Hand-over after the visit, robot accessories

The customer makes add-ons for small robot arms and sells them by catalogue to schools, labs and small packing shops. Their users want to pick fruit, eggs, glassware and odd mouldings without setting the grip for each piece. They want a pneumatic three-finger soft gripper, 500 a year.

**Work**
- Round pieces from 25 to 80 mm across, up to 0.5 kg. At 5 bar and a friction of 0.6, the grip should hold twice the weight.
- The fingertips open to a clear circle of at least 95 mm, and meet when empty.
- With a hand tool, the user can reset it to open at least 20 mm wider.

**Fit**
- It bolts to their existing adapter plate: four M5 screws on a 24 mm square.
- No taller than 170 mm from that plate. In the normal setting it stays within a 130 mm circle at every point of its movement.
- No more than 400 g, since the arms are small.
- The hoses end in M5 fittings, both on one side of the gripper.

**Supply and surroundings**
- Filtered air, normally 5 bar and 7 at most, from the robot's own valve. The throttles allow up to 500 mm/s at the actuator.
- No electrics on the gripper.
- Indoors, wiped with a damp cloth, with the odd splash of juice.

**Money and making**
- The catalogue price is about €490, so material, bought parts and labour should stay near €160.
- They are a small machining and light assembly shop. They can pay for one set of production tooling, about €10,000, and one fitter builds every gripper at a bench.

---

**What the grip has to do**

Half a kilogram weighs 4.9 N, so the brief asks for 9.8 N of hold on anything from 25 to 80 mm. The air can be 7 bar, so I size the strength for that and the grip for 5.

The first choice is what makes the fingers soft. Inflated silicone fingers are the obvious route, but the robot gives 5 bar. A chamber 18 mm wide with a 2 mm wall would see 0.5 × 9 / 2 = 2.3 MPa of hoop stress, and soft silicone balloons at that. It would need its own low-pressure regulator, and one nick ends it. I choose fin-ray fingers instead: a wedge of two flexible bands tied by ribs, which curls round whatever presses on it. There is no air in the finger, and a cut doesn't leak.

**Getting from a short stroke to a wide opening**

Three jaws on straight slides would keep the fingers parallel. To meet when empty and open to 95 mm, each jaw travels 47.5 mm. With a 20 mm carriage behind it, the slide reaches 47.5 + 20 = 67.5 mm from the axis, or 135 mm across. That breaks the 130 mm limit, so the fingers swing.

One central cylinder pulls a three-armed spider toward the robot. Each finger sits between two side plates, hinged to the spider at pivot C, 21 mm from the axis. A second pivot B, 24 mm from C, is held by 20 mm links to pivot A on a fixed base plate, 36 mm out. As the spider comes in, the links hold B up and the finger tips inward: from 15° outward to 19° inward in 14 mm. The inner faces of the tips go from a 109 mm circle to touching after 13.5 mm, about 3.8 mm of tip for each millimetre of rod.

I buy the cylinder. Making one would put seals, honing and leak tests on one fitter. A compact SDA 20 × 20 already has the M5 holes on a 24 mm square and both M5 ports on one face, 25 mm apart, and it is only 39.5 mm long. The linkage uses 14 mm of its stroke, and the last 6 mm go unused.

The bore is 20 and the rod 8, so at 5 bar the pull is 0.5 × π/4 × (400 − 64) = 132 N, or 44 N a finger. At the tips that is 44 / 3.8 = 12 N each before the fingers flex. At 7 bar the pull is 185 N, 62 N a finger. Over the 14 mm it turns a finger 0.60 rad, so the average moment is 62 × 14 / 0.60 = 1.4 N m.

**The fingers**

Each is 85 mm long and 32 mm deep at the root, narrowing from 18 to 12 mm wide. Fully open, the gripping faces lean out 25°. An 80 mm ball then seats with its middle about 20 mm below the tips, so they close behind it. The bands taper from 2.4 mm over the root to 1.4 mm at the tip, because the outer band is in compression and would buckle near the root. The ribs are at most 0.8 mm thick at their ends, to act as hinges. Low studs cover both bands.

The shop needs 1,500 fingers a year. Printed at about two hours each, that is 3,000 machine hours, with rough faces. So the one tooling budget goes on a mould for TPU of 98 Shore A. Its halves carry the window cores and two slides form the studded bands. Everything else must do without dedicated moulds.

**Holding and resetting a finger**

Two 18 mm hexagon spacers lie in the root, with a countersunk M2 screw in each end. The root is moulded 18.3 mm wide, so the plates squeeze it by 0.3 mm and it cannot rattle. Root and plates both have four holes at a 6 mm pitch. Moved two holes outward, two pairs still line up and the circle grows by 2 × 12 × cos 15° = 23 mm. The price is a shorter footing. The average moment at 7 bar loads a screw with 1,400 / 18 / 2 = 39 N in the normal setting, and 1,400 / 6 / 2 = 117 N in the wide one. On the 2.1 mm² of an M2 that is 56 MPa, or 63 fully open, where the moment is 1.6 N m. Preload governs: tightening to 0.3 N m gives about 300 / (0.2 × 2) = 750 N, or 360 MPa. The model names only stainless 304, so a strength class must be set and the torque worked out for it before release.

**Eighteen small pivots**

Bare steel on steel would need regular oiling. I press flanged bushes of oil-filled acetal, 5 × 7 × 3, into the plates at C and the links at A and B. The 1 mm flange is the thrust washer, so the fitter has none to drop. Each bush turns on a stainless sleeve clamped by a low-head M3 screw. The sleeve is 0.4 mm longer than the bush, so a tight screw never pinches the joint. I estimate the worst pivot load at 90 N, or 90 / (4.85 × 2.4) = 8 MPa on the acetal, whose bore is chamfered at both ends. The maker's limits for load and wear must cover that, or the bushes must grow.

Plates and links are laser cut from the same 1.9 mm stainless 304. The bush has 2 mm of body beyond its flange, so it stands 0.1 mm proud of the sheet and the screw head rubs on acetal. The countersinks make the plates left and right, from one blank.

**Base plate, spider and the end of the stroke**

Both are milled from aluminium 6061-T6 and anodised: light, and at 500 a year cheaper than paying for a die. The base plate is 5 mm thick and centres on the cylinder's boss. Two links at 90 N on an arm 13.5 mm beyond the disc give 180 × 13.5 / (17.6 × 5² / 6) = 33 MPa, which is low for an alloy that yields at about 270 MPa and endures about 95 in fatigue.

The spider fits the flats of the rod, and one M4 screw carries the closing pull: 185 / 8.8 = 21 MPa. The cylinder's own end stops the opening stroke. Closing ends earlier, so I put a rubber ring in the spider's hub, 0.5 mm proud, to land on the boss. I estimate that it gives 0.3 mm in a blow at 500 mm/s. The spider's underside is relieved so that 0.8 mm remains over the base plate's collar when the ring touches.

**Building and servicing it**

The base plate goes on the cylinder with four M5 screws, then the spider with its ring. Bushes are pressed into plates and links on the bench. Each finger is screwed between its plates, lowered over a spider arm and pinned at C, and then the links go on at A and B. Every screw gets thread locker. A worn finger comes off with four M2 screws. The hoses screw into the fixed body, so they never flex with the fingers: the rear port opens, the front one closes.

**Check against the brief**

- 0.5 kg with twice the weight in hold: missed on small work. I estimate 6.5 N at 25 mm and 9 N at 30 mm, so the piece is held but the reserve of two starts a little above 30 mm. From 40 to 80 mm I estimate 15 N or more. All to be tested. A stiffer finger would help small work but mark soft fruit. Even so, ribs and bands must be stiffened until 25 mm work is held with a measured 9.8 N, some 9.8 / 6.5 = 1.5 times my estimate, and tried on soft fruit, before the mould is cut. That takes 9.8 / (3 × 0.6) = 5.4 N a finger; near closing the tips move 4.6 mm for each millimetre of rod, so the air gives 44 / 4.6 = 9.6.
- Opening 95 mm: met, 109 mm. Empty tips meet: as drawn, at 13.5 mm of 14. That leaves 0.5 × 4.6 = 2.3 mm a tip, and the tolerances must still be summed against it.
- Reset by 20 mm: met, 23 mm. In that setting the tips no longer meet. On work near 100 mm the outer band may fold at 7 bar and let the piece drop. The robot's air can reach 7, so before the mould is cut both bands must be thickened alike, as a finger fits either way round, until the outer one bears it, by sum and by test; until then such work stays at 5 bar or less.
- Adapter plate and M5 ports on one side: met, four M5 threads on a 24 mm square and both ports on one face.
- Height 170 mm: met, 151 mm open and just over 151 at the highest point of the swing.
- 130 mm circle: met, 115 mm at its widest, fully open.
- 400 g: about 320 g estimated, to be weighed.
- 7 bar: met by the cylinder, rated for 10; missed by the fingers on work near 100 mm until their bands are thickened, and the outer bands are to be tested at it. 500 mm/s: the ring's give is to be tested against the 0.5 mm between hub and boss.
- No electrics: met. So nothing reports a missed pick.
- Damp wiping and juice: stainless, anodised aluminium and plastics serve it; to be tested on the rod.
- Fruit, eggs and glassware without setting the grip: to be tried on each. The TPU must be a grade cleared for food contact, not chosen yet.
- €160: not costed. The stock cylinder, the single mould, the shared sheet and the bushes without loose washers serve it. Parts and the fitter's hours must be added up, and the mould quoted against the €10,000, before it is ordered.

The rod end and boss are catalogue sizes, so a bought cylinder must be measured before the first spider and base plate are milled. The model still has those catalogue sizes, and its ribs and bands are not yet stiffened or thickened.

design.py (build123d, millimetres) builds the pieces and their assembly, and ends with product, the parts list, where each made piece names the folder of its shop programs. Its other words: bodies: what moves as one, the first standing still; joins: how the copies of a body hold; joints: a tree, each at 0 in the pose drawn; stops: copies that meet at the end of a range; loops: pins that close a linkage; order: each copy with the way it comes from, and how far; show: about six seconds of the product at work; stands: false if it is held, hung or bolted down; mounted: what a wall, door or bench holds; bends: pressed aside as the other moves; part_of: the larger machine; yearly: how many are made in a year; spec: the ratings, loads, sizes and flows of such a product; drives: what moves each axis; tools: tool points with their payload; tolerances: datums, sizes and fits that matter, by piece.

FILE: design.py
"""Pneumatic gripper with three soft fin-ray fingers, worked by a compact cylinder 20 x 20."""

from math import acos, atan2, cos, degrees, hypot, pi, radians, sin, sqrt, tan

from build123d import *


ON_FLOOR = (Align.CENTER, Align.CENTER, Align.MIN)
HANGING = (Align.CENTER, Align.CENTER, Align.MAX)
FROM_AXIS = (Align.MIN, Align.CENTER)

# ISO metric coarse threads; holes that get a coat are tapped 6G
M2, M3, M4, M5 = 2, 3, 4, 5
PITCH = {M2: 0.4, M3: 0.5, M4: 0.7, M5: 0.8}
TAP_DRILL = {M3: 2.5, M4: 3.3, M5: 4.2}
CLEARANCE_HOLE = {M2: 2.4, M3: 3.2, M4: 4.5, M5: 5.5}
LEAD_IN = 0.3  # chamfer on seats, spigots and shaft ends

# Compact cylinder SDA 20 x 20, bought greased and tested; ports toward -y
BODY_SIDE, BODY_LENGTH, BODY_CORNER = 34, 39.5, 2.2
BORE, STROKE = 20, 20
WORKING_BAR, MOST_BAR = 5, 7
MOUNT_SQUARE, MOUNT_COUNTERBORE = 24, 6.5  # robot face: 4 x M5 on a 24 square, as on SDA 20 cylinders
MOUNT_COUNTERBORE_DEPTH, MOUNT_THREAD_DEPTH = 3.5, 14
RIB_FACE, RIB_WIDTH, RIB_FLANK = 19, 10.8, 30  # port rib: its face from the axis, the face's width, the flanks' angle
SWITCH_ANGLE, SWITCH_FLOOR, SWITCH_WIDTH = 25, 13.3, 4.4  # two radial grooves for 4 mm cylinder switches
SWITCH_LIP, SWITCH_MOUTH = 17.6, 3.8
HOOK_WIDTH, HOOK_DEPTH, HOOK_REACH, HOOK_GAP = 7.2, 3, 1.5, 1  # hooked grooves in the other three faces
DIE_RADIUS = 0.3  # corners of the extruded section
PORT_HEIGHTS = (5.5, 30.5)  # air ports M5 x 0.8: the rear one opens, the front one closes
PORT_DEPTH, PORT_THREAD_DEPTH = 6.5, 5.2
BOSS_D, BOSS_HEIGHT = 15, 1.5  # the SDA 20's boss round the rod
ROD_D = 8
ROD_STICKOUT = 5.5  # over the body when the bare SDA 20 is drawn right in
ROD_FLATS, ROD_FLATS_LENGTH, ROD_THREAD_DEPTH, ROD_HOLE_DEPTH = 6, 2.8, 8, 10  # the SDA 20's rod end, tapped M4
FLOOR, PISTON_LENGTH, CYLINDER_PLAY = 3, 6.5, 0.06
AIR_WAY, AIR_WAY_HEIGHTS = 1.5, (4.5, 30.2)  # from each port into the bore

# Linkage: A is on the base plate, C on the spider, and B joins link and side plate
FINGERS, FIRST_ARM = 3, -90
A_RADIUS, C_RADIUS, LINK_LENGTH, PIVOT_SPAN = 36, 21, 20, 24
SHEET = 1.9  # side plates and links
PIVOT_D, BARREL_D = 5, 10
FLANGE_D, FLANGE_T = 10, 1  # of the plain bushes, between the faces that move
BUSH_D, BUSH_LENGTH, BUSH_OVERSIZE = 7, 3, 0.08  # flanged bush 5 x 7 x 3, pressed into a reamed H7 seat
SIDE_PLAY = 0.2  # at each end of a bush
SLEEVE_D, SLEEVE_EDGE = 4.85, 0.2  # clamped by the pivot screw; it runs in the bush, whose bore closes when it is pressed in
HEAD_D, HEAD_T, HEAD_EDGE = 8, 0.9, 0.2  # ultra-low head screws M3
PIVOT_SCREW_LENGTH, BARREL_THREAD_DEPTH = 10, 7.5  # into the barrels at A and C
SHORT_SCREW_LENGTH = 6  # right through the side plates' threads at B

# Base plate
BASE_D, BASE_T, BASE_ARM_WIDTH, BASE_ARM_FILLET, BASE_BLEND = 45, 5, 17.6, 5, 4
COLLAR_D, COLLAR_HEIGHT, COLLAR_BORE = 24, 4, 18
PILOT_D = 15.1  # takes the SDA 20's boss
BASE_SCREW_LENGTH = 16

# Spider
SPIDER_T, HUB_D, HUB_LENGTH = 8, 16, 7
SPIDER_CORNER, SPIDER_BLEND = 1.7, 2  # inside corners as the cutters leave them
SPIDER_COUNTERBORE, SPIDER_COUNTERBORE_DEPTH = 8.5, 3
SOCKET_D, SOCKET_FLATS, SOCKET_DEPTH, SOCKET_CORNER = 8.2, 6.4, 9.5, 1.2  # takes the flats of the SDA 20's rod, clear of their edges
MOUTH_D, MOUTH_DEPTH = 8.4, 7  # the socket's round mouth
ROD_SCREW_LENGTH = 8
BUMPER_D, BUMPER_HOLE, BUMPER_T, BUMPER_RECESS = 14, 9, 1.5, 1  # in the hub's end; it lands on the cylinder's boss
UNDERSIDE_RELIEF_D, UNDERSIDE_RELIEF = 30, 0.8  # keeps the arms off the collar while the bumper gives

# Side plate and link
EAR_RADIUS, PLATE_TOP, PLATE_TOP_WIDTH, PLATE_BLEND, PLATE_CORNER = 7, 17.1, 27.4, 25, 0.5
ADJUST_HOLES, ADJUST_PITCH, ADJUST_HEIGHT = 4, 6, 11.7
ADJUST_COUNTERSINK = 4
LINK_WIDTH = 12

# Finger
FINGER_LENGTH, ROOT_WIDTH, TIP_WIDTH, TIP_RADIUS, WEDGE = 85, 18, 12, 1.3, 10  # each band leans in by WEDGE
ROOT_HEIGHT, ROOT_HOLE_HEIGHT, ROOT_CORNER = 11.5, 6, 0.5
ROOT_BAND, TIP_BAND = 2.4, 1.4  # the bands are thickest over the root, where the outer one would buckle
RIBS, FIRST_RIB, RIB_PITCH = 6, 22.2, 10.2
RIB_HINGE, RIB_SWELL, RIB_RAMP, RIB_STIFF = 0.8, 0.6, 1.2, 0.45  # thin ends; the middle half swells on both faces
WINDOW_CORNER, APEX_WIDTH = 0.35, 1
SOLE_RELIEF_WIDTH, SOLE_RELIEF_DEPTH = 18, 0.8
STUD_D, STUD_TOP_D, STUD_HEIGHT, STUD_PITCH, STUD_ROWS = 3, 2.2, 0.35, 3.8, 25
DRAFT = 0.6
ROOT_SQUEEZE = 0.3  # the root is moulded so much wider than the spacers leave it
SPACER_FLATS, SPACER_THREAD_DEPTH = 4, 6  # two hexagon spacers M2 tie the side plates together through the root
FINGER_SCREW_LENGTH, FINGER_SCREW_HEAD = 6, 1.2  # one countersunk screw in each end of a spacer
ROOT_HOLE_FLATS = 3.9  # grips a spacer and keeps it from turning

# Worked out from the sizes above
ARM_ANGLES = [FIRST_ARM + k * 360 / FINGERS for k in range(FINGERS)]
A_HEIGHT = BODY_LENGTH + BASE_T / 2
SLEEVE_LENGTH = BUSH_LENGTH + 2 * SIDE_PLAY
SPIDER_ARM_WIDTH = ROOT_WIDTH - 2 * (FLANGE_T + SIDE_PLAY)
BARREL_LENGTH = ROOT_WIDTH + 2 * SHEET
HUB_END = -SPIDER_T / 2 - HUB_LENGTH
BUMPER_PROUD = BUMPER_T - BUMPER_RECESS
ROD_END = BODY_LENGTH + ROD_STICKOUT + STROKE
ROD_LENGTH = BODY_LENGTH + ROD_STICKOUT - FLOOR
C_HEIGHT = ROD_END - SOCKET_DEPTH - HUB_END
BUMPER_Z = C_HEIGHT + HUB_END - BUMPER_PROUD
TRAVEL = BUMPER_Z - (BODY_LENGTH + BOSS_HEIGHT)  # until the bumper lands on the boss
ROOT_HALF = TIP_RADIUS / cos(radians(WEDGE)) + (FINGER_LENGTH - TIP_RADIUS) * tan(radians(WEDGE))
SOLE_HEIGHT = ADJUST_HEIGHT - ROOT_HOLE_HEIGHT
ADJUST_PLACES = [(k - (ADJUST_HOLES - 1) / 2) * ADJUST_PITCH for k in range(ADJUST_HOLES)]
FINGER_SCREW_SEAT = (ADJUST_COUNTERSINK - M2) / 2  # how deep the head's cone begins in the side plate


def finger_lean(drawn_in):
    """How far the fingers lean outward, with the rod drawn in so far."""
    across, up = A_RADIUS - C_RADIUS, C_HEIGHT - drawn_in - A_HEIGHT
    diagonal = hypot(across, up)
    return degrees(atan2(up, across) - acos((PIVOT_SPAN**2 + diagonal**2 - LINK_LENGTH**2) / (2 * PIVOT_SPAN * diagonal)))


def link_slope(lean):
    """The links' angle over the base plate when the fingers lean outward so far."""
    return degrees(acos((C_RADIUS + PIVOT_SPAN * cos(radians(lean)) - A_RADIUS) / LINK_LENGTH))


LEAN, CLOSED_LEAN = finger_lean(0), finger_lean(TRAVEL)
LINK_SLOPE = link_slope(LEAN)
B_RADIUS, B_HEIGHT = A_RADIUS + LINK_LENGTH * cos(radians(LINK_SLOPE)), A_HEIGHT + LINK_LENGTH * sin(radians(LINK_SLOPE))


def inside_corners(sketch, radius):
    """The corners of a three-armed outline that lie within radius of its centre."""
    return sketch.vertices().filter_by(lambda v: v.center().length < radius)


def make_bumper():
    """NBR of 90 Shore A"""
    with BuildPart() as bumper:
        with BuildSketch():
            Circle(BUMPER_D / 2)
            Circle(BUMPER_HOLE / 2, mode=Mode.SUBTRACT)
        extrude(amount=BUMPER_T)
    return bumper.part


def barrel_arm(radius, thickness, width, blend):
    """The end of an arm along +x: a flat that blends into a round barrel at radius."""
    with BuildPart() as arm:
        with BuildSketch(Plane.XZ) as side:
            with Locations((radius, 0)):
                Circle(BARREL_D / 2)
                Rectangle(BARREL_D, thickness, align=(Align.MAX, Align.CENTER))
            fillet(side.vertices().filter_by_position(Axis.X, radius - BARREL_D / 2, radius), blend)
        extrude(amount=width / 2, both=True)
    return arm.part


def make_base_plate():
    """Origin at the height of pivots A, first arm along +x."""
    arm = barrel_arm(A_RADIUS, BASE_T, BASE_ARM_WIDTH, BASE_BLEND)
    with BuildPart() as base:
        with BuildSketch() as plan:
            Circle(BASE_D / 2)
            with PolarLocations(0, FINGERS):
                Rectangle(A_RADIUS, BASE_ARM_WIDTH, align=FROM_AXIS)
            fillet(inside_corners(plan, BASE_D / 2 + 1), BASE_ARM_FILLET)
        extrude(amount=BASE_T / 2, both=True)
        Cylinder(COLLAR_D / 2, BASE_T / 2 + COLLAR_HEIGHT, align=ON_FLOOR)
        with PolarLocations(0, FINGERS):
            add(arm)
        with PolarLocations(A_RADIUS, FINGERS):
            Cylinder(BARREL_D / 2, BARREL_LENGTH, rotation=(90, 0, 0))
            Cylinder(TAP_DRILL[M3] / 2, BARREL_LENGTH, rotation=(90, 0, 0), mode=Mode.SUBTRACT)
            with GridLocations(0, BARREL_LENGTH - BARREL_THREAD_DEPTH, 1, 2):
                Cylinder(M3 / 2, BARREL_THREAD_DEPTH, rotation=(90, 0, 0), mode=Mode.SUBTRACT)
        with Locations((0, 0, BOSS_HEIGHT - BASE_T / 2)):
            Cylinder(COLLAR_BORE / 2, BASE_T + COLLAR_HEIGHT, align=ON_FLOOR, mode=Mode.SUBTRACT)
        Hole(PILOT_D / 2)
        with Locations((0, 0, -BASE_T / 2)):
            Cone(PILOT_D / 2 + LEAD_IN, PILOT_D / 2, LEAD_IN, align=ON_FLOOR, mode=Mode.SUBTRACT)
        with GridLocations(MOUNT_SQUARE, MOUNT_SQUARE, 2, 2):
            Hole(CLEARANCE_HOLE[M5] / 2)
    return base.part


def rod_socket():
    """A round with two flats, for the end of the rod."""
    with BuildSketch() as socket:
        Circle(SOCKET_D / 2)
        Rectangle(2 * SOCKET_D, SOCKET_FLATS, mode=Mode.INTERSECT)
        fillet(socket.vertices().filter_by(lambda v: abs(v.Y) > 1), SOCKET_CORNER)
    return socket.sketch


def make_spider():
    """Origin at the height of pivots C, first arm along +x."""
    arm = barrel_arm(C_RADIUS, SPIDER_T, SPIDER_ARM_WIDTH, SPIDER_BLEND)
    with BuildPart() as spider:
        with BuildSketch() as plan:
            with PolarLocations(0, FINGERS):
                Rectangle(C_RADIUS, SPIDER_ARM_WIDTH, align=FROM_AXIS)
            fillet(inside_corners(plan, SPIDER_ARM_WIDTH), SPIDER_CORNER)
        extrude(amount=SPIDER_T / 2, both=True)
        with PolarLocations(0, FINGERS):
            add(arm)
        with Locations((0, 0, UNDERSIDE_RELIEF - SPIDER_T / 2)):
            Cylinder(UNDERSIDE_RELIEF_D / 2, SPIDER_T, align=HANGING, mode=Mode.SUBTRACT)
        Cylinder(HUB_D / 2, -HUB_END, align=HANGING)
        with PolarLocations(C_RADIUS, FINGERS):
            Cylinder(TAP_DRILL[M3] / 2, SPIDER_ARM_WIDTH, rotation=(90, 0, 0), mode=Mode.SUBTRACT)
            with GridLocations(0, SPIDER_ARM_WIDTH - BARREL_THREAD_DEPTH, 1, 2):
                Cylinder(M3 / 2, BARREL_THREAD_DEPTH, rotation=(90, 0, 0), mode=Mode.SUBTRACT)
        with Locations((0, 0, SPIDER_T / 2)):
            CounterBoreHole(CLEARANCE_HOLE[M4] / 2, SPIDER_COUNTERBORE / 2, SPIDER_COUNTERBORE_DEPTH)
        extrude(Pos(0, 0, HUB_END) * rod_socket(), amount=SOCKET_DEPTH, mode=Mode.SUBTRACT)
        with Locations((0, 0, HUB_END)):
            Cylinder(MOUTH_D / 2, MOUTH_DEPTH, align=ON_FLOOR, mode=Mode.SUBTRACT)
            Cylinder(BUMPER_D / 2, BUMPER_RECESS, align=ON_FLOOR, mode=Mode.SUBTRACT)
        with Locations((0, 0, HUB_END + BUMPER_RECESS)):
            Cone(MOUTH_D / 2 + LEAD_IN, MOUTH_D / 2, LEAD_IN, align=ON_FLOOR, mode=Mode.SUBTRACT)
    return spider.part


def seat_mouths(sheet):
    """The edges of the bushes' seats on the inner face, where the bushes go in."""
    return sheet.edges().filter_by(GeomType.CIRCLE).filter_by(lambda e: abs(e.radius - BUSH_D / 2) < 0.01).group_by(Axis.Z)[0]


def make_side_plate():
    """Flat, outer face up, origin midway between the pivots: C (reamed for its bush) at -x, B (tapped M3) at +x."""
    ear, top = PIVOT_SPAN / 2, PLATE_TOP_WIDTH / 2
    foot = top + PLATE_TOP * tan(radians(WEDGE))
    with BuildPart() as plate:
        with BuildSketch() as outline:
            Polygon((-foot, 0), (foot, 0), (top, PLATE_TOP), (-top, PLATE_TOP), align=None)
            with GridLocations(PIVOT_SPAN, 0, 2, 1):
                Circle(EAR_RADIUS)
            fillet(outline.vertices().filter_by_position(Axis.Y, 1, EAR_RADIUS), PLATE_BLEND)
            fillet(outline.vertices().group_by(Axis.Y)[-1], PLATE_CORNER)
            arch = -sqrt((EAR_RADIUS + PLATE_BLEND) ** 2 - ear**2)
            Polygon((-ear, 0), (0, arch), (ear, 0), align=None)
            with Locations((0, arch)):
                Circle(PLATE_BLEND, mode=Mode.SUBTRACT)
        extrude(amount=SHEET)
        with Locations((-ear, 0)):
            Hole(BUSH_D / 2)
        chamfer(seat_mouths(plate), LEAD_IN)
        with Locations((ear, 0)):
            Hole(M3 / 2)
        with Locations(*[(x, ADJUST_HEIGHT, SHEET) for x in ADJUST_PLACES]):
            CounterSinkHole(CLEARANCE_HOLE[M2] / 2, ADJUST_COUNTERSINK / 2, counter_sink_angle=90)
    return plate.part


def make_mirrored_side_plate():
    """The same blank for the finger's other side: C at +x."""
    side_plate = make_side_plate()
    with BuildPart() as plate:
        mirror(side_plate, about=Plane.YZ)
    return plate.part


def make_link():
    """Flat, outer face up, origin on pivot A, pivot B along +x."""
    with BuildPart() as link:
        with BuildSketch():
            SlotCenterPoint((LINK_LENGTH / 2, 0), (LINK_LENGTH, 0), LINK_WIDTH)
        extrude(amount=SHEET)
        with Locations((0, 0), (LINK_LENGTH, 0)):
            Hole(BUSH_D / 2)
        chamfer(seat_mouths(link), LEAD_IN)
    return link.part


def make_pivot_sleeve():
    """Origin on the end that seats on barrel or side plate."""
    with BuildPart() as sleeve:
        Cylinder(SLEEVE_D / 2, SLEEVE_LENGTH, align=ON_FLOOR)
        chamfer(sleeve.edges().filter_by(GeomType.CIRCLE), SLEEVE_EDGE)
        Hole(CLEARANCE_HOLE[M3] / 2)
    return sleeve.part


def finger_wedge():
    """The finger seen from its side, without studs and windows."""
    slope = radians(WEDGE)
    tip_x, tip_y = TIP_RADIUS * cos(slope), FINGER_LENGTH - TIP_RADIUS * (1 - sin(slope))
    with BuildSketch() as wedge:
        with BuildLine():
            Polyline((-tip_x, tip_y), (-ROOT_HALF, 0), (ROOT_HALF, 0), (tip_x, tip_y))
            ThreePointArc((tip_x, tip_y), (0, FINGER_LENGTH), (-tip_x, tip_y))
        make_face()
        fillet(wedge.vertices().group_by(Axis.Y)[0], ROOT_CORNER)
    return wedge.sketch


def half_span(y):
    """Half the room between the two bands at height y."""
    band = ROOT_BAND + (TIP_BAND - ROOT_BAND) * (y - ROOT_HEIGHT) / (FINGER_LENGTH - ROOT_HEIGHT)
    return ROOT_HALF - y * tan(radians(WEDGE)) - band / cos(radians(WEDGE))


def rib_face(y, swell):
    """One face of a rib from -x to +x: thin at both bands, and swollen in the middle where there is room."""
    span = half_span(y)
    stiff = RIB_STIFF * span
    if span - stiff < RIB_RAMP + WINDOW_CORNER:
        return [(-span, y), (span, y)]
    return [(-span, y), (-stiff - RIB_RAMP, y), (-stiff, y + swell), (stiff, y + swell), (stiff + RIB_RAMP, y), (span, y)]


def finger_windows():
    """The seven windows between root, ribs and tip, the relief in the sole, and the holes for the spacers."""
    ribs = [FIRST_RIB + k * RIB_PITCH for k in range(RIBS)]
    apex = (half_span(0) - APEX_WIDTH / 2) / (half_span(0) - half_span(1))
    floors, roofs = [ROOT_HEIGHT] + [y + RIB_HINGE / 2 for y in ribs], [y - RIB_HINGE / 2 for y in ribs] + [apex]
    with BuildSketch() as windows:
        for floor, roof in zip(floors, roofs):
            Polygon(*rib_face(floor, RIB_SWELL), *reversed(rib_face(roof, -RIB_SWELL)), align=None)
        fillet(windows.vertices().filter_by(lambda v: abs(v.X) > half_span(v.Y) - 0.01), WINDOW_CORNER)
        Trapezoid(SOLE_RELIEF_WIDTH + 2 * SOLE_RELIEF_DEPTH, 2 * SOLE_RELIEF_DEPTH, 45)
        with Locations(*[(x, ROOT_HOLE_HEIGHT) for x in ADJUST_PLACES]):
            RegularPolygon(ROOT_HOLE_FLATS / 2, 6, major_radius=False, rotation=30)
    return windows.sketch


def stud_places():
    """A triangular grid on a band, as (along, across); the studs at the edges are cut by the finger's taper."""
    places = []
    for row in range(STUD_ROWS):
        along = (row + 1) * STUD_PITCH * sin(radians(60))
        narrowed = max(along * cos(radians(WEDGE)) - ROOT_HEIGHT, 0) / (FINGER_LENGTH - ROOT_HEIGHT)
        edge = (ROOT_WIDTH - narrowed * (ROOT_WIDTH - TIP_WIDTH)) / 2
        columns = [(k + row % 2 / 2) * STUD_PITCH for k in range(-3, 3)]
        places += [(along, across) for across in columns if abs(across) < edge + STUD_D / 6]
    return places


def make_finger():
    """TPU of 98 Shore A (60 MPa). Origin in the middle of the sole, tip toward +y; the mould parts at z = 0."""
    slope, root, tip = radians(WEDGE), (ROOT_WIDTH + ROOT_SQUEEZE) / 2, TIP_WIDTH / 2
    bands = [Plane((s * ROOT_HALF, 0, 0), (-s * sin(slope), cos(slope), 0), (s * cos(slope), sin(slope), 0)) for s in (1, -1)]
    windows = finger_windows()
    with BuildPart() as finger:
        extrude(finger_wedge(), amount=ROOT_WIDTH, both=True)
        with Locations(*bands), Locations(*stud_places()):
            Cone(STUD_D / 2, STUD_TOP_D / 2, STUD_HEIGHT, align=ON_FLOOR)
        with BuildSketch(Plane.YZ):  # parallel between the side plates, then tapering to the tip
            sole, end = root * tan(radians(DRAFT)), FINGER_LENGTH + 1
            narrow = tip - (root - tip) / (FINGER_LENGTH - ROOT_HEIGHT)
            Polygon((0, 0), (sole, -root), (ROOT_HEIGHT, -root), (end, -narrow), (end, narrow), (ROOT_HEIGHT, root), (sole, root), align=None)
        extrude(amount=2 * ROOT_HALF, both=True, mode=Mode.INTERSECT)
        for way in (1, -1):
            extrude(windows, amount=root + 1, dir=(0, 0, way), taper=-DRAFT, mode=Mode.SUBTRACT)
    return finger.part


# Bought parts


def body_section():
    """The extruded section of the cylinder."""
    half = BODY_SIDE / 2
    with BuildSketch() as section:
        Rectangle(BODY_SIDE, BODY_SIDE)
        chamfer(section.vertices(), BODY_CORNER)
        rib_foot = RIB_WIDTH / 2 + (RIB_FACE - half) * tan(radians(RIB_FLANK))
        Polygon((-rib_foot, -half), (-RIB_WIDTH / 2, -RIB_FACE), (RIB_WIDTH / 2, -RIB_FACE), (rib_foot, -half), align=None)
        with PolarLocations(SWITCH_FLOOR, 2, -90 - SWITCH_ANGLE, 2 * SWITCH_ANGLE, endpoint=True):
            Rectangle(SWITCH_LIP - SWITCH_FLOOR, SWITCH_WIDTH, align=FROM_AXIS, mode=Mode.SUBTRACT)
            Rectangle(half, SWITCH_MOUTH, align=FROM_AXIS, mode=Mode.SUBTRACT)
        for angle, hand in ((0, 1), (90, -1), (180, -1)):
            with Locations(Rot(0, 0, angle) * Pos(half - HOOK_DEPTH, 0)):
                Rectangle(2 * HOOK_DEPTH, HOOK_WIDTH, align=FROM_AXIS, mode=Mode.SUBTRACT)
                with Locations((0, hand * HOOK_REACH)):
                    Rectangle(HOOK_GAP, HOOK_WIDTH, align=FROM_AXIS, mode=Mode.SUBTRACT)
        short_edges = section.edges().filter_by(lambda e: e.length < 2 * DIE_RADIUS)
        lips = [v.center() for e in short_edges for v in e.vertices()]
        fillet(section.vertices().filter_by(lambda v: all((v.center() - p).length > 0.01 for p in lips)), DIE_RADIUS)
    return section.sketch


def make_cylinder_body():
    """The cylinder's fixed part, origin in the middle of the robot face."""
    with BuildPart() as body:
        extrude(body_section(), amount=BODY_LENGTH)
        Cylinder(BOSS_D / 2, BODY_LENGTH + BOSS_HEIGHT, align=ON_FLOOR)
        with Locations((0, 0, FLOOR)):
            Cylinder(BORE / 2, STROKE + PISTON_LENGTH, align=ON_FLOOR, mode=Mode.SUBTRACT)
            Cylinder((ROD_D + CYLINDER_PLAY) / 2, ROD_LENGTH, align=ON_FLOOR, mode=Mode.SUBTRACT)
        with Locations(Plane.XY.offset(BODY_LENGTH), Plane.YX), GridLocations(MOUNT_SQUARE, MOUNT_SQUARE, 2, 2):
            Cylinder(TAP_DRILL[M5] / 2, BODY_LENGTH, align=HANGING, mode=Mode.SUBTRACT)
            Cylinder(M5 / 2, MOUNT_THREAD_DEPTH, align=HANGING, mode=Mode.SUBTRACT)
            Cylinder(MOUNT_COUNTERBORE / 2, MOUNT_COUNTERBORE_DEPTH, align=HANGING, mode=Mode.SUBTRACT)
        with Locations(Plane.XZ.offset(RIB_FACE)):
            with Locations(*[(0, z) for z in PORT_HEIGHTS]):
                Cylinder(M5 / 2, PORT_THREAD_DEPTH, align=HANGING, mode=Mode.SUBTRACT)
                Cylinder(TAP_DRILL[M5] / 2, PORT_DEPTH, align=HANGING, mode=Mode.SUBTRACT)
            with Locations(*[(0, z) for z in AIR_WAY_HEIGHTS]):
                Cylinder(AIR_WAY / 2, RIB_FACE, align=HANGING, mode=Mode.SUBTRACT)
    return body.part


def make_piston_rod():
    """The cylinder's moving part, rod and piston in one, origin in the rod's end."""
    with BuildPart() as rod:
        Cylinder(ROD_D / 2, ROD_LENGTH, align=HANGING)
        chamfer(rod.edges().sort_by(Axis.Z)[-1], LEAD_IN)
        with Locations((0, 0, -ROD_LENGTH)):
            Cylinder((BORE - CYLINDER_PLAY) / 2, PISTON_LENGTH, align=ON_FLOOR)
        Cylinder(M4 / 2, ROD_THREAD_DEPTH, align=HANGING, mode=Mode.SUBTRACT)
        Cylinder(TAP_DRILL[M4] / 2, ROD_HOLE_DEPTH, align=HANGING, mode=Mode.SUBTRACT)
        with GridLocations(ROD_FLATS + ROD_D, 0, 2, 1):
            Box(ROD_D, ROD_D, ROD_FLATS_LENGTH, align=HANGING, mode=Mode.SUBTRACT)
    return rod.part


def shank(d, length):
    point = 0.12 * d
    return [(0, -length), (d / 2 - point, -length), (d / 2, point - length), (d / 2, 0)]


def button_screw(d, length, key):
    """ISO 7380."""
    head, rim, crown, height = 1.9 * d, 0.08 * d, 0.76 * d, 0.55 * d
    with BuildPart() as screw:
        with BuildSketch(Plane.XZ):
            with BuildLine():
                Polyline((crown / 2, height), (0, height), *shank(d, length), (head / 2, 0), (head / 2, rim))
                RadiusArc((head / 2, rim), (crown / 2, height), -d)
            make_face()
        revolve(axis=Axis.Z)
        with BuildSketch(Plane.XY.offset(height)):
            RegularPolygon(key / 2, 6, major_radius=False)
        extrude(amount=-0.4 * d, mode=Mode.SUBTRACT)
    return screw.part


def make_base_screw():
    return button_screw(M5, BASE_SCREW_LENGTH, key=3)


def make_rod_screw():
    return button_screw(M4, ROD_SCREW_LENGTH, key=2.5)


def flat_head_screw(length):
    """An ultra-low head screw M3, origin under the head."""
    key, depth, mouth = 2, 1.5, 2.8
    with BuildPart() as screw:
        with BuildSketch(Plane.XZ):
            Polygon(*shank(M3, length), (HEAD_D / 2, 0), (HEAD_D / 2, HEAD_T - HEAD_EDGE), (HEAD_D / 2 - HEAD_EDGE, HEAD_T),
                    (mouth / 2, HEAD_T), (0, HEAD_T - mouth / 2), align=None)
        revolve(axis=Axis.Z)
        with BuildSketch(Plane.XY.offset(HEAD_T)):
            RegularPolygon(key / 2, 6, major_radius=False)
        extrude(amount=-depth, mode=Mode.SUBTRACT)
    return screw.part


def make_pivot_screw():
    return flat_head_screw(PIVOT_SCREW_LENGTH)


def make_short_pivot_screw():
    return flat_head_screw(SHORT_SCREW_LENGTH)


def make_finger_screw():
    """ISO 14581 M2, origin where the head's cone begins; its T6 recess is a hexagon"""
    head, recess, recess_depth = 3.8, 1.5, 0.65
    with BuildPart() as screw:
        with BuildSketch(Plane.XZ):
            Polygon(*shank(M2, FINGER_SCREW_LENGTH - FINGER_SCREW_HEAD), (head / 2, (head - M2) / 2), (head / 2, FINGER_SCREW_HEAD),
                    (0, FINGER_SCREW_HEAD), align=None)
        revolve(axis=Axis.Z)
        with BuildSketch(Plane.XY.offset(FINGER_SCREW_HEAD)):
            RegularPolygon(recess / 2, 6, major_radius=False)
        extrude(amount=-recess_depth, mode=Mode.SUBTRACT)
    return screw.part


def make_finger_spacer():
    """Tapped from both ends, origin in the middle."""
    with BuildPart() as spacer:
        with BuildSketch():
            RegularPolygon(SPACER_FLATS / 2, 6, major_radius=False, rotation=30)
        extrude(amount=ROOT_WIDTH / 2, both=True)
        with Locations(Plane.XY.offset(ROOT_WIDTH / 2), Plane.YX.offset(ROOT_WIDTH / 2)):
            Cylinder(M2 / 2, SPACER_THREAD_DEPTH, align=HANGING, mode=Mode.SUBTRACT)
    return spacer.part


def make_pivot_bush():
    """Origin on the flange's thrust face."""
    with BuildPart() as bush:
        Cylinder(FLANGE_D / 2, FLANGE_T, align=ON_FLOOR)
        Cylinder((BUSH_D + BUSH_OVERSIZE) / 2, BUSH_LENGTH, align=ON_FLOOR)
        Hole(PIVOT_D / 2)
        ends = bush.edges().filter_by(GeomType.CIRCLE).group_by(Axis.Z)
        chamfer(ends[0] + ends[-1], LEAD_IN)
    return bush.part


# Places


def pivot(angle, radius, height):
    """On a pivot of the arm at angle: x outward, y up, z along the pivot."""
    return Rot(0, 0, angle) * Pos(radius, 0, height) * Rot(90, 0, 0)


def both_ends(places, width):
    """At both ends of each pivot, width apart, with z pointing outward."""
    return [place * Rot(flip, 0, 0) * Pos(0, 0, width / 2) for place in places for flip in (0, 180)]


PIVOTS_A = [pivot(angle, A_RADIUS, A_HEIGHT) for angle in ARM_ANGLES]
PIVOTS_B = [pivot(angle, B_RADIUS, B_HEIGHT) for angle in ARM_ANGLES]
PIVOTS_C = [pivot(angle, C_RADIUS, C_HEIGHT) for angle in ARM_ANGLES]
SEATS_A, SEATS_B, SEATS_C = both_ends(PIVOTS_A, BARREL_LENGTH), both_ends(PIVOTS_B, BARREL_LENGTH), both_ends(PIVOTS_C, SPIDER_ARM_WIDTH)
CARRIERS = [place * Rot(0, 0, -LEAN) * Pos(PIVOT_SPAN / 2, 0) for place in PIVOTS_C]
LINKS = [place * Rot(0, 0, LINK_SLOPE) for place in PIVOTS_A]

if __name__ == "__main__":
    side_plate, mirrored_side_plate, link, finger = make_side_plate(), make_mirrored_side_plate(), make_link(), make_finger()
    pivot_screw, short_pivot_screw, sleeve, bush = make_pivot_screw(), make_short_pivot_screw(), make_pivot_sleeve(), make_pivot_bush()
    base_screw, finger_screw, spacer = make_base_screw(), make_finger_screw(), make_finger_spacer()
    root_holes = [place * Pos(x, ADJUST_HEIGHT) for place in CARRIERS for x in (ADJUST_PLACES[0], ADJUST_PLACES[-1])]
    link_gap = BARREL_LENGTH + 2 * (FLANGE_T + SIDE_PLAY)
    assembly = Compound(children=[
        Location() * make_cylinder_body(),  # Cylinder body-1
        Pos(0, 0, ROD_END) * make_piston_rod(),  # Piston rod-1
        Pos(0, 0, A_HEIGHT) * Rot(0, 0, FIRST_ARM) * make_base_plate(),  # Base plate-1
        *[Pos(0, 0, BODY_LENGTH + BASE_T) * place * base_screw for place in GridLocations(MOUNT_SQUARE, MOUNT_SQUARE, 2, 2)],  # Base screw
        Pos(0, 0, C_HEIGHT) * Rot(0, 0, FIRST_ARM) * make_spider(),  # Spider-1
        Pos(0, 0, BUMPER_Z) * make_bumper(),  # Bumper-1
        Pos(0, 0, C_HEIGHT + SPIDER_T / 2 - SPIDER_COUNTERBORE_DEPTH) * make_rod_screw(),  # Rod screw-1
        *[place * Pos(0, SOLE_HEIGHT) * finger for place in CARRIERS],  # Finger
        *[place * Pos(0, 0, ROOT_WIDTH / 2) * side_plate for place in CARRIERS],  # Side plate
        *[place * Rot(0, 180, 0) * Pos(0, 0, ROOT_WIDTH / 2) * mirrored_side_plate for place in CARRIERS],  # Mirrored side plate
        *[place * spacer for place in root_holes],  # Finger spacer
        *[place * finger_screw for place in both_ends(root_holes, BARREL_LENGTH - 2 * FINGER_SCREW_SEAT)],  # Finger screw
        *[place * link for place in both_ends(LINKS, link_gap)],  # Link
        *[place * Pos(0, 0, SIDE_PLAY) * bush for place in SEATS_A + SEATS_B + SEATS_C],  # Pivot bush
        *[place * sleeve for place in SEATS_A + SEATS_B + SEATS_C],  # Pivot sleeve
        *[place * Pos(0, 0, SLEEVE_LENGTH) * pivot_screw for place in SEATS_A + SEATS_C],  # Pivot screw
        *[place * Pos(0, 0, SLEEVE_LENGTH) * short_pivot_screw for place in SEATS_B],  # Short pivot screw
    ])

UP, DOWN = [0, 0, 1], [0, 0, -1]
SIDES = 2 * FINGERS
CYLINDER = f"compact air cylinder SDA {BORE}x{STROKE}, double acting, 10 bar"
PLATES = [f"{name}-{k + 1}" for k in range(FINGERS) for name in ("Side plate", "Mirrored side plate")]
LINK_BUSHES = [[f"Pivot bush-{i + 1}", f"Pivot bush-{SIDES + i + 1}"] for i in range(SIDES)]
PLATE_BUSHES = [f"Pivot bush-{2 * SIDES + i + 1}" for i in range(SIDES)]


def point(place):
    return list(place.position)


def axis(place, way=1):
    return list(Plane(place).z_dir * way)


def copies(name, first, count):
    return [f"{name}-{first + k}" for k in range(count)]


def pull(bar):
    """The force that draws the rod in and closes the fingers, in newtons."""
    return round(bar / 10 * pi / 4 * (BORE**2 - ROD_D**2))


def thread(d, male, start, end):
    return {"male": male, "d": d, "pitch": PITCH[d], "from": start, "to": end}


def barrel_threads(radius, length):
    ends = both_ends([pivot(k * 360 / FINGERS, radius, 0) for k in range(FINGERS)], length)
    return [thread(M3, False, point(end), point(end * Pos(0, 0, -BARREL_THREAD_DEPTH))) for end in ends]


def cylinder_threads():
    """The corner holes from both ends, and the two ports."""
    corners = [point(place)[:2] for place in GridLocations(MOUNT_SQUARE, MOUNT_SQUARE, 2, 2)]
    spans = [(MOUNT_COUNTERBORE_DEPTH, MOUNT_THREAD_DEPTH), (BODY_LENGTH - MOUNT_COUNTERBORE_DEPTH, BODY_LENGTH - MOUNT_THREAD_DEPTH)]
    return [*[thread(M5, False, [*corner, start], [*corner, end]) for corner in corners for start, end in spans],
            *[thread(M5, False, [0, -RIB_FACE, z], [0, PORT_THREAD_DEPTH - RIB_FACE, z]) for z in PORT_HEIGHTS]]


def pivot_screw_entry(length, grams):
    return {"bought": f"ultra-low head socket screw M3x{length}, head {HEAD_D}x{HEAD_T}", "material": "stainless steel 304",
            "finish": "#8a8a8a stainless steel", "grams": grams, "threads": [thread(M3, True, [0, 0, -2 * PITCH[M3]], [0, 0, -length])]}


def plate_thread(x):
    return [thread(M3, False, [x, 0, SHEET], [x, 0, 0])]


def finger_steps(k):
    """Plates and links are bushed aside; finger k is clamped between its plates, pinned to the spider at C, and linked to the base plate."""
    sides = [(2 * k, axis(PIVOTS_C[k]), axis(PIVOTS_C[k], -1)), (2 * k + 1, axis(PIVOTS_C[k], -1), axis(PIVOTS_C[k]))]
    steps, carrier = [], [{"put": [f"Finger-{k + 1}"]}, {"put": copies("Finger spacer", 2 * k + 1, 2), "from": axis(PIVOTS_C[k]), "travel": 25}]
    for i, outside, inside in sides:
        steps += [{"group": f"plate {i + 1}", "steps": [{"put": [PLATES[i]]}, {"put": [PLATE_BUSHES[i]], "from": inside, "travel": 10}]},
                  {"group": f"link {i + 1}", "steps": [{"put": [f"Link-{i + 1}"]}, {"put": LINK_BUSHES[i], "from": inside, "travel": 10}]}]
        carrier += [{"put": [f"@plate {i + 1}"], "from": outside, "travel": 20},
                    {"put": [f"Finger screw-{2 * k + i + n}" for n in (1, 3)], "from": outside, "travel": 15}]
    steps += [{"group": f"finger {k + 1}", "steps": carrier}, {"put": [f"@finger {k + 1}"], "from": UP, "travel": 40}]
    for i, outside, _ in sides:
        steps += [{"put": [f"Pivot sleeve-{2 * SIDES + i + 1}"], "from": outside, "travel": 10},
                  {"put": [f"Pivot screw-{SIDES + i + 1}"], "from": outside, "travel": 15},
                  {"put": [f"@link {i + 1}"], "from": outside, "travel": 10},
                  {"put": [f"Pivot sleeve-{i + 1}", f"Pivot sleeve-{SIDES + i + 1}"], "from": outside, "travel": 10},
                  {"put": [f"Pivot screw-{i + 1}", f"Short pivot screw-{i + 1}"], "from": outside, "travel": 15}]
    return steps


# Supply: filtered air at 5 bar (7 at most) from the host robot's five-way valve, which also takes the stop circuit.
# The host's meter-out throttles keep the rod under 500 mm/s; the cylinder is greased for life.
# The rear port opens the fingers with 157 N at the rod, and the front port closes them with 132 N.
# The gripper has no electrics and no cables; this short cylinder has no magnet, and its switch grooves stay empty.
product = {
    "name": "Pneumatic three-finger soft gripper",
    "yearly": 500,
    "pieces": {
        "Cylinder body": {"bought": CYLINDER, "material": "aluminium 6063-T6", "finish": "#9d9d9f anodised aluminium", "grams": 78,
                          "threads": cylinder_threads()},
        "Piston rod": {"bought": CYLINDER, "material": "steel C45", "finish": "#8a8a8a chrome", "grams": 18,
                       "threads": [thread(M4, False, [0, 0, 0], [0, 0, -ROD_THREAD_DEPTH])]},
        "Bumper": {"folder": "bumper", "material": "rubber NBR", "finish": "black rubber"},
        "Base plate": {"folder": "base_plate", "material": "aluminium 6061-T6", "finish": "#dededf anodised aluminium",
                       "threads": barrel_threads(A_RADIUS, BARREL_LENGTH)},
        "Spider": {"folder": "spider", "material": "aluminium 6061-T6", "finish": "#dededf anodised aluminium",
                   "threads": barrel_threads(C_RADIUS, SPIDER_ARM_WIDTH)},
        "Side plate": {"folder": "side_plate", "material": "stainless steel 304", "finish": "stainless steel",
                       "threads": plate_thread(PIVOT_SPAN / 2)},
        "Mirrored side plate": {"folder": "mirrored_side_plate", "material": "stainless steel 304", "finish": "stainless steel",
                                "threads": plate_thread(-PIVOT_SPAN / 2)},
        "Link": {"folder": "link", "material": "stainless steel 304", "finish": "stainless steel"},
        "Pivot sleeve": {"folder": "pivot_sleeve", "material": "stainless steel 303", "finish": "stainless steel"},
        "Finger": {"folder": "finger", "material": "TPU", "finish": "#0a58a8 plastic"},  # 98 Shore A
        "Base screw": {"bought": f"ISO7380 M5x{BASE_SCREW_LENGTH}", "finish": "stainless steel"},
        "Rod screw": {"bought": f"ISO7380 M4x{ROD_SCREW_LENGTH}", "finish": "stainless steel"},
        "Pivot screw": pivot_screw_entry(PIVOT_SCREW_LENGTH, grams=0.8),
        "Short pivot screw": pivot_screw_entry(SHORT_SCREW_LENGTH, grams=0.6),
        "Finger screw": {"bought": f"countersunk hexalobular screw ISO 14581 M2x{FINGER_SCREW_LENGTH}", "material": "stainless steel 304",
                         "finish": "stainless steel", "grams": 0.2,
                         "threads": [thread(M2, True, [0, 0, 0], [0, 0, FINGER_SCREW_HEAD - FINGER_SCREW_LENGTH])]},
        "Finger spacer": {"bought": f"hexagon spacer M2x{ROOT_WIDTH}, {SPACER_FLATS} across flats, female both ends",
                          "material": "stainless steel 303", "finish": "stainless steel", "grams": 1.7,
                          "threads": [thread(M2, False, [0, 0, s * ROOT_WIDTH / 2], [0, 0, s * (ROOT_WIDTH / 2 - SPACER_THREAD_DEPTH)]) for s in (1, -1)]},
        "Pivot bush": {"bought": f"flanged plain bush {PIVOT_D}x{BUSH_D}x{BUSH_LENGTH}, flange {FLANGE_D}x{FLANGE_T}, oil-filled acetal",
                       "material": "acetal (POM)", "finish": "black plastic", "grams": 0.13},
    },
    "bodies": {
        "frame": ["Cylinder body-1", "Base plate-1"],
        "rod": ["Piston rod-1", "Spider-1", "Bumper-1", "Rod screw-1",
                *copies("Pivot screw", SIDES + 1, SIDES), *copies("Pivot sleeve", 2 * SIDES + 1, SIDES)],
        **{f"finger {k + 1}": [f"Finger-{k + 1}", *PLATES[2 * k:2 * k + 2], *PLATE_BUSHES[2 * k:2 * k + 2], *copies("Finger spacer", 2 * k + 1, 2),
                               *copies("Finger screw", 4 * k + 1, 4), *copies("Short pivot screw", 2 * k + 1, 2),
                               *copies("Pivot sleeve", SIDES + 2 * k + 1, 2)] for k in range(FINGERS)},
        **{f"link {i + 1}": [f"Link-{i + 1}", *LINK_BUSHES[i]] for i in range(SIDES)},
    },
    # Thread locker holds the finger screws (0.3 N m), all pivot screws (0.5 N m), the rod screw (1.5 N m) and the base screws (2.5 N m);
    "joins": [["Bumper-1", "Spider-1", "glue"],
              *[[bush, plate, "press"] for bush, plate in zip(PLATE_BUSHES, PLATES)],
              *[[bush, f"Link-{i + 1}", "press"] for i in range(SIDES) for bush in LINK_BUSHES[i]]],
    # The cylinder's stroke is 20. The empty tips meet after 13.5 of it, and at 14 the bumper lands on the cylinder's boss.
    # The bumper gives 0.1 under the air and 0.3 in a blow at full speed; the metal has 0.5 of room.
    # Each finger swings 34.5 degrees about C meanwhile, and each link rocks 4.3 degrees about A.
    "joints": [
        {"name": "rod", "type": "slide", "on": "frame", "moves": "rod", "at": [0, 0, BODY_LENGTH], "axis": UP, "range": [-TRAVEL, 0]},
        *[{"name": f"pivot C{k + 1}", "type": "hinge", "on": "rod", "moves": f"finger {k + 1}", "at": point(c), "axis": axis(c),
           "range": [0, LEAN - CLOSED_LEAN]} for k, c in enumerate(PIVOTS_C)],
        *[{"name": f"pivot A{i + 1}", "type": "hinge", "on": "frame", "moves": f"link {i + 1}", "at": point(a), "axis": axis(PIVOTS_A[i // 2]),
           "range": [link_slope(0) - LINK_SLOPE, link_slope(CLOSED_LEAN) - LINK_SLOPE]}
          for i, a in enumerate(both_ends(PIVOTS_A, BARREL_LENGTH + SLEEVE_LENGTH))],
    ],
    "loops": [{"between": [f"link {i + 1}", f"finger {i // 2 + 1}"], "at": point(b), "axis": axis(PIVOTS_B[i // 2])}
              for i, b in enumerate(both_ends(PIVOTS_B, BARREL_LENGTH + SLEEVE_LENGTH))],
    "stops": [{"joint": "rod", "at": 0, "between": ["Piston rod-1", "Cylinder body-1"]},
              {"joint": "rod", "at": -TRAVEL, "between": ["Bumper-1", "Cylinder body-1"]}],
    "bends": [[f"Finger-{k + 1}", f"Finger-{(k + 1) % FINGERS + 1}"] for k in range(FINGERS)],  # the empty tips press each other back by 2
    "drives": [{"joint": "rod", "by": ["Cylinder body-1", "Piston rod-1"], "rated": pull(WORKING_BAR), "peak": pull(MOST_BAR), "speed": 500}],
    # At friction 0.6 the fingers hold 6.5 N on work 25 across, 9 N on 30, and 15 N or more from 40 to 80.
    "tools": [{"on": "Spider-1", "at": [0, 0, C_HEIGHT + SOLE_HEIGHT + FINGER_LENGTH / 2], "payload_kg": 0.5}],
    "order": [
        {"put": ["Cylinder body-1", "Piston rod-1"]},
        {"put": ["Base plate-1"], "from": UP, "travel": 30},
        {"put": copies("Base screw", 1, 4), "from": UP, "travel": 35},
        {"group": "spider", "steps": [{"put": ["Spider-1"]}, {"put": ["Bumper-1"], "from": DOWN, "travel": 10}]},
        {"put": ["@spider"], "from": UP, "travel": 15},
        {"put": ["Rod screw-1"], "from": UP, "travel": 25},
        *[step for k in range(FINGERS) for step in finger_steps(k)],
    ],
    "show": [{"move": {"rod": -TRAVEL / 2}, "seconds": 1}, {"move": {"rod": 0}, "seconds": 1},
             {"move": {"rod": -TRAVEL}, "seconds": 2}, {"move": {"rod": 0}, "seconds": 2}],
    "tolerances": {"Pivot sleeve": {"general": "ISO 2768-mK", "datums": [[SLEEVE_D / 2 - 2 * SLEEVE_EDGE, 0, 0]],
                                    "features": [{"at": [SLEEVE_D / 2, 0, SLEEVE_LENGTH / 2], "size": "h8"}]}},
    "stands": False,
    "mounted": ["Cylinder body-1"],
    "part_of": "robot arm",
    "spec": {
        "grams": 320,
        "size": [None, None, 151],
        "mates": [["Cylinder body-1", "M5"], ["Cylinder body-1", f"holes {MOUNT_SQUARE}"]],
        "loads": [{"in": "Cylinder body-1", "bar": MOST_BAR}],
        "flows": [{"of": "air", "bar": MOST_BAR, "in": [0, 1 - RIB_FACE, port], "out": [0, -(BORE + ROD_D) / 4, way], "bore": AIR_WAY}
                  for port, way in zip(PORT_HEIGHTS, AIR_WAY_HEIGHTS)],
    },
}
